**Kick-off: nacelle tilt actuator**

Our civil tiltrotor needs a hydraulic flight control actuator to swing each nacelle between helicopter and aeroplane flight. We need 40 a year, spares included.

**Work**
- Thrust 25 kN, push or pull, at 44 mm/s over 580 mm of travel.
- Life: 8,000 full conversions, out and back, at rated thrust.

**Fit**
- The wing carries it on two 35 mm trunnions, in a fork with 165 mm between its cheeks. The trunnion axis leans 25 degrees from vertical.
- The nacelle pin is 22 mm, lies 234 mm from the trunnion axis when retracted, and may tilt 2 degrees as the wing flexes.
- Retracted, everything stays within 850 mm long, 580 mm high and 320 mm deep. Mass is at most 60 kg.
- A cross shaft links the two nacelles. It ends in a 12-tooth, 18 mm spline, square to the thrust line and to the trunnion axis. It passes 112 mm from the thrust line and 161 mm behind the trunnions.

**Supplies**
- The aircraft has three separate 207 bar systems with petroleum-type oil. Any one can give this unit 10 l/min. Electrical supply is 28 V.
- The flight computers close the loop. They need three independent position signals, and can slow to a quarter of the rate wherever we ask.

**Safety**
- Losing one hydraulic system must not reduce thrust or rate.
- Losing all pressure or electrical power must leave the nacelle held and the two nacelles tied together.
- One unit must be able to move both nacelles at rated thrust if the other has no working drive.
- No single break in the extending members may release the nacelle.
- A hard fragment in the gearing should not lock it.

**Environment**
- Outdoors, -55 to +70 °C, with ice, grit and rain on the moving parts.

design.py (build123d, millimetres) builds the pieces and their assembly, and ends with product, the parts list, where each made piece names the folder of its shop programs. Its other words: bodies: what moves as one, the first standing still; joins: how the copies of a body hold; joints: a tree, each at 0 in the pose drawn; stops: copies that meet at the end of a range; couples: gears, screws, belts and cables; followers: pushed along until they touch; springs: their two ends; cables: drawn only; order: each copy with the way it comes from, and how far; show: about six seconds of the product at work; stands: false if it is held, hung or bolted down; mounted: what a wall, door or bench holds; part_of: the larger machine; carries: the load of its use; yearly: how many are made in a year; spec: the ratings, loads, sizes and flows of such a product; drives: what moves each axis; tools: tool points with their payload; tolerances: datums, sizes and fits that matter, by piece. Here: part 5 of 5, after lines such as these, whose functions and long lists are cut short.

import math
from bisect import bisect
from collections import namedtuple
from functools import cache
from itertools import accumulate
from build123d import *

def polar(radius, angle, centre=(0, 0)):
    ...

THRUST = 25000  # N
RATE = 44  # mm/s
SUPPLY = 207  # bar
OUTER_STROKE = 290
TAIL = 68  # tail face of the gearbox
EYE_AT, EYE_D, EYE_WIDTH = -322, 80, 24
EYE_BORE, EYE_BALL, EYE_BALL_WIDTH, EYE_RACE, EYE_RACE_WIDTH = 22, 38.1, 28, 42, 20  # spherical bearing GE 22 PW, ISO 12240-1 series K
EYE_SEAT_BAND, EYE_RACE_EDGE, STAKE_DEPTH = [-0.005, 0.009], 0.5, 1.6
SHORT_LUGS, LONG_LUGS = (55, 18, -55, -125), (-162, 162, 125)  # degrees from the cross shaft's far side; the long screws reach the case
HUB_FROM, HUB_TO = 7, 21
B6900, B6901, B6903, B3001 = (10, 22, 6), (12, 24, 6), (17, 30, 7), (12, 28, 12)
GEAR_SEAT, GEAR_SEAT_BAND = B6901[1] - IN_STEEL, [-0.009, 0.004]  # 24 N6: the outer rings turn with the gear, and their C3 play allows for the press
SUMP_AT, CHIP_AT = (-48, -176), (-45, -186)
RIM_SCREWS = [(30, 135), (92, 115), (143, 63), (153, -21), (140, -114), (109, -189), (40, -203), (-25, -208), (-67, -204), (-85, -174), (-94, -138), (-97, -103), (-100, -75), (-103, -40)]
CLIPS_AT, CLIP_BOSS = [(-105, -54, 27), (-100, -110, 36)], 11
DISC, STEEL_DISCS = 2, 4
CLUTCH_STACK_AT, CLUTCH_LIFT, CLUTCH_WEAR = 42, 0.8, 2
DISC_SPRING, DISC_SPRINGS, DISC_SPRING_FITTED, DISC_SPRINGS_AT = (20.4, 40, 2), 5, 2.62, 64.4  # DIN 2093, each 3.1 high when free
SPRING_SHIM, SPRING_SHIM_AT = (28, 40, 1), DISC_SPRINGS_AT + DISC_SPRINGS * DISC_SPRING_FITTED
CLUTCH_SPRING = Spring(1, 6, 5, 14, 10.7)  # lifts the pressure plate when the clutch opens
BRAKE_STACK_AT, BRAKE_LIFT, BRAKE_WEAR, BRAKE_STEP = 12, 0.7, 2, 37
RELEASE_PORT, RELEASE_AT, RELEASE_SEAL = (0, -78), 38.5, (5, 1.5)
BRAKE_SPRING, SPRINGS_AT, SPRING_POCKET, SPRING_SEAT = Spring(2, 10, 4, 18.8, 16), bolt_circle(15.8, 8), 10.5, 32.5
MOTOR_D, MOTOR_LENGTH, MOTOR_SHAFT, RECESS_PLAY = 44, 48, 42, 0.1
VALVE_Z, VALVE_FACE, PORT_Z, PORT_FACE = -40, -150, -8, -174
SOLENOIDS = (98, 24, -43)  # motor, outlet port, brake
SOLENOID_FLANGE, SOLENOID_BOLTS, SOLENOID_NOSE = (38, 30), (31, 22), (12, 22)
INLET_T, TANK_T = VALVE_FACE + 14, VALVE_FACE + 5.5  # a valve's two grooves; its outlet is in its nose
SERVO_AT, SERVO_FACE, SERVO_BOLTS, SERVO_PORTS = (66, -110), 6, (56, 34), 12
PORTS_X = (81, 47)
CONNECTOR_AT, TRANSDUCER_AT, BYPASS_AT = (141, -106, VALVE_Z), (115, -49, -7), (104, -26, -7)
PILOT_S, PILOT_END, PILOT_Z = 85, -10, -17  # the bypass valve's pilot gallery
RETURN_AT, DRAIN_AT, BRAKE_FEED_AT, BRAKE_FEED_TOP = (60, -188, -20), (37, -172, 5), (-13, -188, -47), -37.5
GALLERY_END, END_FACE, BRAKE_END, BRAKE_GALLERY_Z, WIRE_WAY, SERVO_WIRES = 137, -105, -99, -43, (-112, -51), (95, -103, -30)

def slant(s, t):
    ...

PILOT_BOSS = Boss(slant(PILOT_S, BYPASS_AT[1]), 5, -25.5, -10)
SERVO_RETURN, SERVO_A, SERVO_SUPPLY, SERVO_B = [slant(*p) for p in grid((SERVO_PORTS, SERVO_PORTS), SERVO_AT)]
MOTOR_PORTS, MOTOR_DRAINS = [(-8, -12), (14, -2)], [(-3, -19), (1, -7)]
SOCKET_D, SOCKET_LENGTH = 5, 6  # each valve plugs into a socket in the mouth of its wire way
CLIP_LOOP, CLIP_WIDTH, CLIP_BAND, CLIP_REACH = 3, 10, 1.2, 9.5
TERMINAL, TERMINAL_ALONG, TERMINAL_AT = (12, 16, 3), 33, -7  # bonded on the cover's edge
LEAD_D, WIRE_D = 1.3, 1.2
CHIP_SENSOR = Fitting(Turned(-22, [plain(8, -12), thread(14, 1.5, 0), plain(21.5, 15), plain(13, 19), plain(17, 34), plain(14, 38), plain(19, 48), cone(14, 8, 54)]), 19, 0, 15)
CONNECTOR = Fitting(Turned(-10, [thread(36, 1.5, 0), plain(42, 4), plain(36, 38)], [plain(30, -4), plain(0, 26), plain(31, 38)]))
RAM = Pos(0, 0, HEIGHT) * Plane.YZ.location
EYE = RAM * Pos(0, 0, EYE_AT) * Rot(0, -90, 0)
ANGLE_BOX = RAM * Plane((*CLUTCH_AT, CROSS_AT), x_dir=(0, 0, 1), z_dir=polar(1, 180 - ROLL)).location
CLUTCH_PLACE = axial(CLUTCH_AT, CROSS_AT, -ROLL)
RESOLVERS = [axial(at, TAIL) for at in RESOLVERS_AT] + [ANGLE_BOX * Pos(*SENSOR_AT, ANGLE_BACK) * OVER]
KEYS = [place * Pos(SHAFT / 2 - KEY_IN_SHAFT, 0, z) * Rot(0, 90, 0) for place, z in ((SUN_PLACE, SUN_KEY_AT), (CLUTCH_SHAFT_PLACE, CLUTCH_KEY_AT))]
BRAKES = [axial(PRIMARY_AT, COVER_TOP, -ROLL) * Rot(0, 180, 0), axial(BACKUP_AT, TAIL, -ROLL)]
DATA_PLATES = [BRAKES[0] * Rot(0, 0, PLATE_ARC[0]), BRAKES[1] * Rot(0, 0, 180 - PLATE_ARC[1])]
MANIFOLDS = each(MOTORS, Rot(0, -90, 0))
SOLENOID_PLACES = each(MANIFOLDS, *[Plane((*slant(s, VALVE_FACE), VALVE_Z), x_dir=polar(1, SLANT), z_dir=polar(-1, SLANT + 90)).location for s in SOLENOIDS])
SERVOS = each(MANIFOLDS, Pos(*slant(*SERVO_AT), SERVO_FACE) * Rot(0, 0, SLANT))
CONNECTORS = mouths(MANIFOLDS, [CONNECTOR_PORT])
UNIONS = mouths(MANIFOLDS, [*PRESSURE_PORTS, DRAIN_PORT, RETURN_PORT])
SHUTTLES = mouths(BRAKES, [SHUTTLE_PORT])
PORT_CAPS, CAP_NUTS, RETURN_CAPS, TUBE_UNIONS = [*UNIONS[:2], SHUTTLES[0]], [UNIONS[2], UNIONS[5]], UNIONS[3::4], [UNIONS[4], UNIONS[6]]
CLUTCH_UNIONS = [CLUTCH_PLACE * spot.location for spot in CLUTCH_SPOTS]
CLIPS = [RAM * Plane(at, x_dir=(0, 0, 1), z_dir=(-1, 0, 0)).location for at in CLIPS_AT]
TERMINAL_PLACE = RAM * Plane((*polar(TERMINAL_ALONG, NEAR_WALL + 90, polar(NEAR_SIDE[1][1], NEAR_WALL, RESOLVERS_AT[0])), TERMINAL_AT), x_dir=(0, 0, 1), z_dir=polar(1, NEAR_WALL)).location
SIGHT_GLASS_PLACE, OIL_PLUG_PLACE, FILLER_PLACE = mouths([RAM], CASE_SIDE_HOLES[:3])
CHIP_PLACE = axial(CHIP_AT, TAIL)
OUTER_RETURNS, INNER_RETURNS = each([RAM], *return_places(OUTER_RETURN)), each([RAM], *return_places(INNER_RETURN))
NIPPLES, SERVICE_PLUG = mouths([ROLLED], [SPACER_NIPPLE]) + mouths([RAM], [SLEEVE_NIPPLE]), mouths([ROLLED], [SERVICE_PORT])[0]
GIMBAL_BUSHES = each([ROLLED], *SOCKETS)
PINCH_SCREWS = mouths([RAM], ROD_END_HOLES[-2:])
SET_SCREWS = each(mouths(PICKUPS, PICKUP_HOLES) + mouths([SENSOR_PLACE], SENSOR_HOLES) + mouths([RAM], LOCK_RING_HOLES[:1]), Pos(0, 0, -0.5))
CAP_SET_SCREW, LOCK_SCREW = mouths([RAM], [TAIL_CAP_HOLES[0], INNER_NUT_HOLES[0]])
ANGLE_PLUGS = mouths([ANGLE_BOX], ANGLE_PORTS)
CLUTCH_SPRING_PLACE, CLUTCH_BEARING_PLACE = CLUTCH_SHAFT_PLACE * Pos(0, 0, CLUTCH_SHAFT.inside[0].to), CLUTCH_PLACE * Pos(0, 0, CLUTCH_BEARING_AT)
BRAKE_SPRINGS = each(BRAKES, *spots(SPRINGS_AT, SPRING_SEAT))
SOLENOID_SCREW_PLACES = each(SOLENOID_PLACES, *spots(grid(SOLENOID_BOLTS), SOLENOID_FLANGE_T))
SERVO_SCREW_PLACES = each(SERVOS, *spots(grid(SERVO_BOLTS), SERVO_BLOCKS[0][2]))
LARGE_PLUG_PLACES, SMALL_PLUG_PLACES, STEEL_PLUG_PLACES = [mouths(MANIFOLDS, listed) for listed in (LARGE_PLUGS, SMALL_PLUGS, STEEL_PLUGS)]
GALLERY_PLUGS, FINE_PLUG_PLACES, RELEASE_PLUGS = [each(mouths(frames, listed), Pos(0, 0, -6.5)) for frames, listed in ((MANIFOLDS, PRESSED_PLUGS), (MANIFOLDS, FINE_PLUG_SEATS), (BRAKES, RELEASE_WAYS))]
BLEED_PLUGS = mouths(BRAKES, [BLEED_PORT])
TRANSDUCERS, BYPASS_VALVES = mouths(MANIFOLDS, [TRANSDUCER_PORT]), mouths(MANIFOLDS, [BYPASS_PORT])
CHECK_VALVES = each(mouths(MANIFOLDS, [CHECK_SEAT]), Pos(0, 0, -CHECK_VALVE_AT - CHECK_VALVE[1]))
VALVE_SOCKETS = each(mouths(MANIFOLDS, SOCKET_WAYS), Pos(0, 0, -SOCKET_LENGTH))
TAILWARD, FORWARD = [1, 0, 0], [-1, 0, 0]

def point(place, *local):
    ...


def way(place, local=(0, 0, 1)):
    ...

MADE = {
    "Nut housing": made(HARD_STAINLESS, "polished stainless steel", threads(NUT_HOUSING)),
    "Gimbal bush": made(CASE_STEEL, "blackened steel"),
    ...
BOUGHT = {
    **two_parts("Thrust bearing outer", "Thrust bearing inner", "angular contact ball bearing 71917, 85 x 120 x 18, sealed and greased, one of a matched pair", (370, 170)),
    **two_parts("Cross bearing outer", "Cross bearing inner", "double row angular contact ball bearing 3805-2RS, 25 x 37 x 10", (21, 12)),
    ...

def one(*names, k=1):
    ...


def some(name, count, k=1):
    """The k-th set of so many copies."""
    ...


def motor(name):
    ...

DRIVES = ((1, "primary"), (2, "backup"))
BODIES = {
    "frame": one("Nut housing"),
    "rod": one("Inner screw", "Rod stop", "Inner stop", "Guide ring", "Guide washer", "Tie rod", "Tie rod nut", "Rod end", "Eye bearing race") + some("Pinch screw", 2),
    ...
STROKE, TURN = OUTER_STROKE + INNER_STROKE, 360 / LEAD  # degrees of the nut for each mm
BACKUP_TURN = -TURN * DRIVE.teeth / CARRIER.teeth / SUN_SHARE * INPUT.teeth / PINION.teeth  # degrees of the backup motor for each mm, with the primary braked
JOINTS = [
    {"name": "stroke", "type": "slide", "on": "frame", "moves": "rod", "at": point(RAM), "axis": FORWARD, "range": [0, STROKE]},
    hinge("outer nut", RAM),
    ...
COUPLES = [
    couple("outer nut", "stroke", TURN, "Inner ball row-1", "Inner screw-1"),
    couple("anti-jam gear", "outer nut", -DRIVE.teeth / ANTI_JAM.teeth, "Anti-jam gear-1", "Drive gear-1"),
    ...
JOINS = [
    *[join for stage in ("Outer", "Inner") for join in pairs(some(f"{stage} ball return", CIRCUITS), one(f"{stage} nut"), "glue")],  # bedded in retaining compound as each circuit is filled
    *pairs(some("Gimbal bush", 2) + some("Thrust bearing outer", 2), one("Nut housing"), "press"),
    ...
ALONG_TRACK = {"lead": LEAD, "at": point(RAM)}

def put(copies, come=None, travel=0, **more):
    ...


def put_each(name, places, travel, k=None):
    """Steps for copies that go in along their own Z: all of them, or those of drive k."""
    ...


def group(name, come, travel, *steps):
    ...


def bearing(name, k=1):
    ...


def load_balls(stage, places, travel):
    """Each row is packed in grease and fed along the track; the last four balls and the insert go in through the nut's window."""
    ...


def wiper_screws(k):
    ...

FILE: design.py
def with_nipple(name, k, come, travel):
    return group(name.lower(), come, travel, put(one(name)), put(one("Grease nipple", k=k), way(NIPPLES[k - 1]), 5))


def gear_with_bearings(copy, k):
    return put([copy]), put(bearing("Gear", 2 * k - 1), FORWARD, 10), put(bearing("Gear", 2 * k), TAILWARD, 10)


def discs(k, come, travel):
    steel, friction = some("Steel disc", 4, k), some("Friction disc", 3, k)
    return [put([copy], come, travel) for copy in [steel[0], *[c for pair in zip(friction, steel[1:]) for c in pair]]]


def resolver(k):
    out = way(RESOLVERS[k - 1])
    return put(one("Resolver body", "Resolver shaft", k=k), out, 65), put(some("Resolver screw", 3, k), out, 12)


# The connector is screwed in first; then its wires are drawn through their ways and soldered to the valves' sockets
IN_MANIFOLD = [
    ("Gallery plug", GALLERY_PLUGS, 10), ("Fine plug", FINE_PLUG_PLACES, 30), ("Check valve", CHECK_VALVES, 42), ("Steel plug", STEEL_PLUG_PLACES, 10), ("Small plug", SMALL_PLUG_PLACES, 10),
    ("Large plug", LARGE_PLUG_PLACES, 14), ("Connector", CONNECTORS, 12), ("Valve socket", VALVE_SOCKETS, 8), ("Solenoid valve", SOLENOID_PLACES, 25),
    ("Solenoid screw", SOLENOID_SCREW_PLACES, 12), ("Bypass valve", BYPASS_VALVES, 53), ("Pressure transducer", TRANSDUCERS, 52), ("Connector cap", CONNECTORS, 12), ("Union", UNIONS, 14),
]


def drive_steps(k, name):
    out, back = way(BRAKES[k - 1]), way(BRAKES[k - 1], (0, 0, -1))
    return [
        *group(f"{name} brake", out, 45, put(one("Brake housing", k=k)), put(one("Pinion needle cup", "Pinion needles", k=k), back, 15), put(one("Pinion shaft", k=k), back, 40),
               put(bearing("Pinion", k), out, 55), put(one("Pinion circlip", k=k), out, 48), put(one("Brake hub", k=k), out, 45), put(some("Disc pin", 3, k), out, 50), *discs(k, out, 45),
               *group(f"{name} piston", out, 30, put(one("Brake piston", k=k)), put(one("Small piston seal", k=k), back, 10), put(one("Small back-up ring", k=k), back, 10),
                      put(one("Large piston seal", k=k), out, 10), put(one("Large back-up ring", k=k), out, 10)),
               put(some("Brake spring", len(SPRINGS_AT), k), out, 20), put(one("Brake cover", k=k), out, 6), put(some("Brake cover screw", 3, k), out, 14),
               *put_each("Release plug", RELEASE_PLUGS, 10, k), *put_each("Bleed plug", BLEED_PLUGS, 10, k), put(one(("Shuttle valve", "Brake plug")[k - 1]), way(SHUTTLES[k - 1]), 24),
               put(one("Data plate", k=k), way(DATA_PLATES[k - 1], (*polar(1, 60), 0)), 25)),
        put(some("Brake screw", 5, k), out, 62), put(one("Release port seal", k=k), out, 5), put(motor(name), out, 62),
        *group(f"{name} manifold", out, 60, put(one("Manifold", k=k)), *[step for piece, places, travel in IN_MANIFOLD for step in put_each(piece, places, travel, k)]),
        put(some("Manifold screw", 4, k), out, 240), *put_each("Servo valve", SERVOS, 45, k), *put_each("Servo screw", SERVO_SCREW_PLACES, 45, k),
    ]


def tube_steps(k, name):
    """A tube is laid between its unions with both nuts on it, slid back."""
    return put(one(name), [0, -1, 0], 60), *[put([nut], along=f"{name}-1") for nut in one("Small tube nut", "Large tube nut", k=k)]


ACROSS = way(ANGLE_BOX)
ORDER = [
    put(one("Outer screw")),
    put(one("Outer nut"), FORWARD, 260),
    put(bearing("Thrust", 2), FORWARD, 160),
    *load_balls("Outer", OUTER_RETURNS, 130),
    *with_nipple("Bearing spacer", 1, FORWARD, 140),
    put(one("Outer wiper"), FORWARD, 28, **ALONG_TRACK), *wiper_screws(1),
    put(one("Outer wiper", k=2), TAILWARD, 350, **ALONG_TRACK), *wiper_screws(2),
    *group("inner stage", FORWARD, 650, put(one("Inner screw")), put(one("Inner nut"), FORWARD, 157, **ALONG_TRACK), *load_balls("Inner", INNER_RETURNS, 105),
           *with_nipple("Front sleeve", 2, TAILWARD, 425), put(one("Inner wiper"), FORWARD, 48, **ALONG_TRACK), *wiper_screws(3),
           put(one("Inner stop"), TAILWARD, 32), put(one("Guide ring"), TAILWARD, 22),
           put(one("Rod stop"), FORWARD, 37), *group("rod end", FORWARD, 16, put(one("Rod end")), put(one("Eye bearing race", "Eye bearing ball"), way(EYE), 28)),
           put(one("Tie rod"), TAILWARD, 500), *put_each("Pinch screw", PINCH_SCREWS, 18), put(one("Guide washer"), TAILWARD, 30), put(one("Tie rod nut"), TAILWARD, 24),
           put(one("Backup tube"), TAILWARD, 380), *group("tube end", TAILWARD, 30, put(one("Tube end")), put(one("Vent filter"), FORWARD, 30))),
    put(one("Lock screw"), FORWARD, 27),
    *group("nut housing", FORWARD, 355, put(one("Nut housing")), *put_each("Gimbal bush", GIMBAL_BUSHES, 22), put(one("Service plug"), way(SERVICE_PLUG), 10)),
    put(bearing("Thrust"), FORWARD, 235),
    put(one("Lock ring"), FORWARD, 215),
    put(one("Set screw", k=5), way(SET_SCREWS[4]), 7),
    *group("seal carrier", FORWARD, 215, put(one("Seal carrier")), put(one("Front seal"), TAILWARD, 20)),
    *group("cover", TAILWARD, 440, put(one("Gear cover")), put(some("Gear axle", 3) + some("Case dowel", 2), TAILWARD, 15)),
    put(some("Short housing screw", len(SHORT_LUGS)), FORWARD, 22),
    put(one("Drive gear"), TAILWARD, 405),
    put(some("Drive gear screw", 6), TAILWARD, 22),
    *group("differential", TAILWARD, 60, put(one("Sun shaft")),
           *group("carrier", TAILWARD, 60, *gear_with_bearings("Carrier gear-1", 4), put(some("Planet pin", 3), FORWARD, 15),
                  *[step for k in (1, 2, 3) for step in group(f"planet {k}", FORWARD, 12, put(one("Planet", k=k)),
                      put(one("Planet bearing cup", "Planet bearing needles", k=k), FORWARD, 10))]),
           *group("ring", FORWARD, 32, put(one("Ring hub")), put([*bearing("Ring"), "Ring bearing balls-1"], FORWARD, 14), put(one("Ring gear"), TAILWARD, 5),
                  put(some("Ring screw", 6), FORWARD, 14)),
           put(one("Sun spacer"), FORWARD, 9), put(bearing("Sun"), FORWARD, 8), put(one("Key"), way(KEYS[0]), 5), put(one("Input gear"), TAILWARD, 36), put(bearing("Shaft"), TAILWARD, 8)),
    *[step for k, copy in enumerate(("Anti-jam gear-1", "Reduction gear-1", "Reduction gear-2"), 1) for step in group(f"gear {k}", TAILWARD, 45, *gear_with_bearings(copy, k))],
    *group("case", TAILWARD, 420, put(one("Gear case")),
           *[step for k in (1, 2, 3) for step in (*resolver(k), *group(f"pickup {k}", FORWARD, 25, put(one("Pickup pinion", k=k)), put(one("Set screw", k=k), way(SET_SCREWS[k - 1]), 6)))],
           *group("angle gearbox", TAILWARD, 45, put(one("Angle housing")), *resolver(4),
                  *group("sensor gear", ACROSS, 30, put(one("Sensor gear")), put(one("Set screw", k=4), way(SET_SCREWS[3]), 6)),
                  put(one("Angle seal"), FORWARD, 14), put(one("Clutch shaft"), TAILWARD, 135), put(bearing("Shaft", 3), FORWARD, 40),
                  *group("mitre pinion", TAILWARD, 50, put(one("Mitre pinion")), put(one("Mitre bush"), FORWARD, 18), put(bearing("Mitre"), FORWARD, 26), put(some("Disc pin", 3, 3), TAILWARD, 8)),
                  put(one("Clutch hub"), TAILWARD, 16), *discs(3, TAILWARD, 18), put(one("Clutch spring"), TAILWARD, 14), put(one("Pressure plate"), TAILWARD, 5),
                  put(one("Clutch bearing needles", "Clutch bearing washer"), TAILWARD, 4),
                  *group("clutch cylinder", TAILWARD, 35, put(one("Clutch cylinder")),
                         *group("clutch piston", TAILWARD, 50, put(one("Clutch piston")), put(one("Clutch rod seal"), FORWARD, 18), put(one("Clutch neck seal"), FORWARD, 33),
                                put(one("Neck back-up ring"), FORWARD, 31), put(one("Clutch piston seal"), TAILWARD, 11), put(one("Head back-up ring"), TAILWARD, 8)),
                         put(one("Spring shim"), FORWARD, 45), put(one("Disc spring stack"), FORWARD, 45), put(one("Thrust pad"), FORWARD, 45),
                         put(one("Clutch cap seal"), TAILWARD, 6), put(one("Clutch cap"), TAILWARD, 18)),
                  put(some("Clutch screw", 4), TAILWARD, 80), *put_each("Clutch union", CLUTCH_UNIONS, 10), put(some("Angle cover dowel", 2), ACROSS, 8),
                  *group("angle cover", ACROSS, 35, put(one("Angle cover")), put(bearing("Cross"), way(ANGLE_BOX, (0, 0, -1)), 12),
                         put(one("Mitre gear"), way(ANGLE_BOX, (0, 0, -1)), 16), put(one("Cross circlip"), ACROSS, 12), put(one("Cross seal"), ACROSS, 10)),
                  put(some("Angle cover screw", 8), ACROSS, 12), *put_each("Angle housing plug", ANGLE_PLUGS, 10)),
           put(some("Angle housing screw", 4), FORWARD, 14), put(one("Key", k=2), way(KEYS[1]), 5), put(one("Clutch gear"), FORWARD, 33), put(bearing("Shaft", 2), FORWARD, 8),
           *put_each("Sight glass", [SIGHT_GLASS_PLACE], 11), *put_each("Oil plug", [OIL_PLUG_PLACE], 10), *put_each("Filler plug", [FILLER_PLACE], 14),
           *put_each("Chip sensor", [CHIP_PLACE], 24)),
    put(some("Rim screw", len(RIM_SCREWS)), FORWARD, 27),
    put(some("Long housing screw", len(LONG_LUGS)), FORWARD, 37),
    put(one("Tail seal"), TAILWARD, 350),
    put(one("Cap lock ring"), TAILWARD, 80),
    put(one("Tail shim"), TAILWARD, 30),
    put(one("Tail cap"), TAILWARD, 56),
    put(one("Cap set screw"), way(CAP_SET_SCREW), 12),
    put(one("Tail nut"), TAILWARD, 22),
    *[step for k, name in DRIVES for step in drive_steps(k, name)],
    *tube_steps(2, "Drain tube"),
    *tube_steps(1, "Pressure tube"),
    put(one("Tube clamp", k=2), [0, 1, 0], 4),
    put(one("Tube clamp"), [0, -1, 0], 10),
    put(one("Clamp screw"), [0, -1, 0], 14),
    put(one("Clamp nut"), [0, 1, 0], 4.5),
    *[step for piece, places in (("Resolver cap", RESOLVERS), ("Port cap", PORT_CAPS), ("Cap nut", CAP_NUTS), ("Return cap", RETURN_CAPS), ("Terminal pad", [TERMINAL_PLACE]),
                                 ("Lead clip", CLIPS), ("Clip screw", CLIPS))
      for step in put_each(piece, places, 14)],
]


def cable(d, finish, frame, corners):
    """A cable on the frame through these points, given in a piece's coordinates."""
    points = [Vector(point(frame, *corner)) for corner in corners]
    ways = [((b - a).normalized() + (c - b).normalized()) for a, b, c in zip(points, points[1:], points[2:])]
    return {"d": d, "finish": finish, "through": [["frame", list(p), [round(v, 3) for v in w.normalized()]] for p, w in zip(points, [points[1] - points[0], *ways, points[-1] - points[-2]])]}


def chip_lead(side):
    x, y = CHIP_AT
    through_clips = [(cx - CLIP_LOOP / 2 - CLIP_BAND, cy + dy, cz - CLIP_REACH + side) for cx, cy, cz in CLIPS_AT[::-1] for dy in (-6, 6)]
    end = (RAM.inverse() * TERMINAL_PLACE * Pos(4 * side, 0, TERMINAL[2])).position
    return [(x + side, y, TAIL + CHIP_SENSOR.turned.outside[-1].to), (x + side, y, 128), (x - 6 + side, y + 10, 139), (x - 14 + side, y + 18, 128),
            (x - 24 + side, y + 22, 100), (-88 + side, -160, 76),
            (-99, -150 + side, 66), (-101, -138 + side, 44), *through_clips, (-111, -39 + side, 11), (-114, -40 + side, -2), (end.X - 5, end.Y + 1, end.Z), tuple(end)]


def valve_wire(s, side):
    """From the connector along the wire way to a solenoid valve's socket."""
    start, (t, z) = CONNECTOR_AT[0] + CONNECTOR.turned.inside[0].to, WIRE_WAY
    run = [(a, t + side, z + 0.5) for a in range(start, s + 8, -24)]
    return [(*slant(a, b), c) for a, b, c in (*run, (s + 7, t + side, z), (s + 1 + side, t - 2 + side, z - 1), *[(s + side, b, z - 1) for b in (t - 7, t - 12, VALVE_FACE + SOCKET_LENGTH)])]


def servo_wire(side):
    start, (s, t, z) = CONNECTOR_AT[0] + CONNECTOR.turned.inside[0].to, SERVO_WIRES
    return [(*slant(a, t + side), c) for a, c in ((start, z), (s + 12, z), (s + 6, z), (s + 1.5, z + 1.5), (s, z + 6), (s, z + 12), (s, SERVO_FACE - SOCKET_LENGTH))]


# The open galleries of a manifold: pressure port to the first and the third valve's inlets; first valve to the servo valve and the bypass valve's pilot; servo valve to both sides
# of the motor; third valve to the brake; servo valve and the valves' vents to the return port
SUPPLY_IN, RETURN_OUT = (PORTS_X[1], PORT_FACE + 19, PORT_Z), (*slant(RETURN_AT[0], RETURN_AT[1] + 20), RETURN_AT[2])
OUTLETS = [(*slant(s, VALVE_FACE + SOLENOID_NOSE[1] + 2), VALVE_Z) for s in SOLENOIDS]
OIL_WAYS = [
    *[(SUPPLY_IN, (*slant(s + 9, INLET_T), z)) for s, z in ((SOLENOIDS[0], VALVE_Z), (SOLENOIDS[2], BRAKE_GALLERY_Z))],
    (OUTLETS[0], (*SERVO_SUPPLY, SERVO_FACE - 2)), (OUTLETS[0], (*PILOT_BOSS.at, PILOT_Z)),
    *[((*port, SERVO_FACE - 2), (MOTOR_LENGTH + 2, *mouth)) for port, mouth in zip((SERVO_A, SERVO_B), MOTOR_PORTS)],
    (OUTLETS[2], (2, RELEASE_PORT[1], 0)),
    ((*SERVO_RETURN, SERVO_FACE - 2), RETURN_OUT), ((*slant(SOLENOIDS[0] - 9, TANK_T), VALVE_Z), RETURN_OUT),
]

product = {
    "name": "Tiltrotor pylon conversion actuator",
    "yearly": 40,
    "pieces": {**{name: {"folder": name.lower().replace(" ", "_").replace("-", "_"), **piece} for name, piece in MADE.items()}, **BOUGHT},
    "bodies": BODIES,
    "joins": JOINS,
    "joints": JOINTS,
    "couples": COUPLES,
    "followers": [
        {"joint": "outer stage", "between": one("Inner nut", "Inner stop"), "toward": -1},
        {"joint": "pressure plate", "between": one("Clutch bearing needles", "Clutch bearing washer"), "toward": 1},
    ],

    "stops": [
        {"joint": "stroke", "at": 0, "between": one("Rod stop", "Inner nut")},
        {"joint": "stroke", "at": STROKE, "between": one("Inner stop", "Inner nut")},
        {"joint": "outer stage", "at": 0, "between": one("Front sleeve", "Outer nut")},
        {"joint": "outer stage", "at": TURN * OUTER_STROKE, "between": one("Tail cap", "Outer nut")},
        *[{"joint": f"{name} brake", "at": at, "between": [f"Brake piston-{k}", copy]}
          for k, name in DRIVES for at, copy in ((0, f"Steel disc-{k * STEEL_DISCS}"), (BRAKE_LIFT, f"Brake cover-{k}"))],
        {"joint": "pressure plate", "at": 0, "between": ["Pressure plate-1", f"Steel disc-{3 * STEEL_DISCS}"]},
        {"joint": "clutch piston", "at": 0, "between": one("Clutch bearing washer", "Clutch bearing needles")},
        {"joint": "clutch piston", "at": CLUTCH_LIFT, "between": one("Clutch piston", "Clutch cap")},
    ],
    "springs": [
        *[{"copy": f"Brake spring-{n + 1}", "from": [f"{DRIVES[n // len(SPRINGS_AT)][1]} brake", point(place)], "to": ["frame", point(place, 0, 0, BRAKE_SPRING.fitted)]}
          for n, place in enumerate(BRAKE_SPRINGS)],
        {"copy": "Clutch spring-1", "from": ["clutch", point(CLUTCH_SPRING_PLACE)], "to": ["pressure plate", point(CLUTCH_SPRING_PLACE, 0, 0, CLUTCH_SPRING.fitted)]},
        {"copy": "Disc spring stack-1", "from": ["clutch piston", point(CLUTCH_PLACE, 0, 0, DISC_SPRINGS_AT)], "to": ["frame", point(CLUTCH_PLACE, 0, 0, SPRING_SHIM_AT)]},
    ],
    # At 207 bar the primary motor gives 11.6 N m through 5.85 to 1, the backup 5.3 N m through 11.4 to 1. On the 6.35 lead either is at least twice the rated thrust,
    # and the primary can move both nacelles, below the full rate: the other actuator's primary brake is then lifted through its shuttle valve, and its motor turns on the open bypass
    "drives": [
        {"joint": "stroke", "by": motor("primary"), "rated": THRUST, "peak": 2 * THRUST, "speed": RATE, "brake": True, "with": "backup motor"},
        {"joint": "backup motor", "by": motor("backup"), "rated": 2.6, "peak": 5.3, "speed": round(-BACKUP_TURN * RATE), "brake": True},
    ],
    # The nacelle hangs on its own spindle: the eye carries no weight, only the thrust along the screw
    "tools": [{"on": "Rod end-1", "at": point(EYE), "payload_kg": 0}],
    "carries": [{"on": one("Rod end"), "newtons": THRUST, "way": TAILWARD}],
    # Supplies, all from the aircraft: three hydraulic systems of 207 bar, 9.5 l/min to the primary motor and 8.6 to the backup; 28 V, 1.5 A to each manifold's connector, fused and switched by the flight computers.
    # The unit stands as it is shipped: caps close its unions and connectors until the aircraft's lines go on.
    # Each of the six solenoid valves (0.5 A) and two servo valves (8 mA) has a pair of wires from that connector; without power the motor is bypassed, the brake sets and the clutch stays engaged.
    # The resolvers (7 V, 4 kHz) and pressure transducers (10 V) have sockets of their own; the chip sensor's pair (28 V, 10 mA) ends on the terminal pad
    "cables": [
        *[cable(LEAD_D, finish, RAM, chip_lead(side)) for finish, side in (("white plastic", 0.7), ("#8fd0b0 plastic", -0.7))],
        *[cable(WIRE_D, finish, place, wire) for place in MANIFOLDS for finish, side in (("white plastic", 0.7), ("blue plastic", -0.7))
          for wire in (*[valve_wire(s, side) for s in SOLENOIDS], servo_wire(side))],
    ],
    "tolerances": {
        "Rod end": {"features": [{"at": [0, EYE_RACE / 2, EYE_AT], "size": EYE_SEAT_BAND}]},
        **{gear: {"features": [{"at": [GEAR_SEAT / 2, 0, z], "size": GEAR_SEAT_BAND} for z in (HUB_FROM + B6901[2] / 2, HUB_TO - B6901[2] / 2)]}
           for gear in ("Anti-jam gear", "Reduction gear", "Carrier gear")},
        "together": [["Angle housing", "Angle cover"]],
    },
    "order": ORDER,
    "show": [
        {"move": {"primary brake": BRAKE_LIFT}, "seconds": 0.3},
        {"move": {"stroke": STROKE, "rod eye.tilt": 5}, "seconds": 2.8, "steady": True},
        {"move": {"primary brake": 0, "backup brake": BRAKE_LIFT}, "seconds": 0.3},
        {"move": {"stroke": 0, "backup motor": -BACKUP_TURN * STROKE, "rod eye.tilt": 0}, "seconds": 2.8, "steady": True},
        {"move": {"backup brake": 0}, "seconds": 0.3},
    ],
    "stands": False,
    "mounted": some("Gimbal bush", 2),
    "part_of": "tiltrotor aircraft",
    "spec": {
        "grams": 50000,
        "volts": 28,
        "loads": [{"on": "Rod end-1", "newtons": THRUST, "way": TAILWARD, "at": point(EYE)}, *[{"in": copy, "bar": SUPPLY} for copy in one("Manifold", "Pressure tube", "Clutch cylinder")]],
        "flows": [{"of": "hydraulic oil", "bar": SUPPLY, "in": point(MANIFOLDS[0], *a), "out": point(MANIFOLDS[0], *b), "bore": 3} for a, b in OIL_WAYS],
    },
}
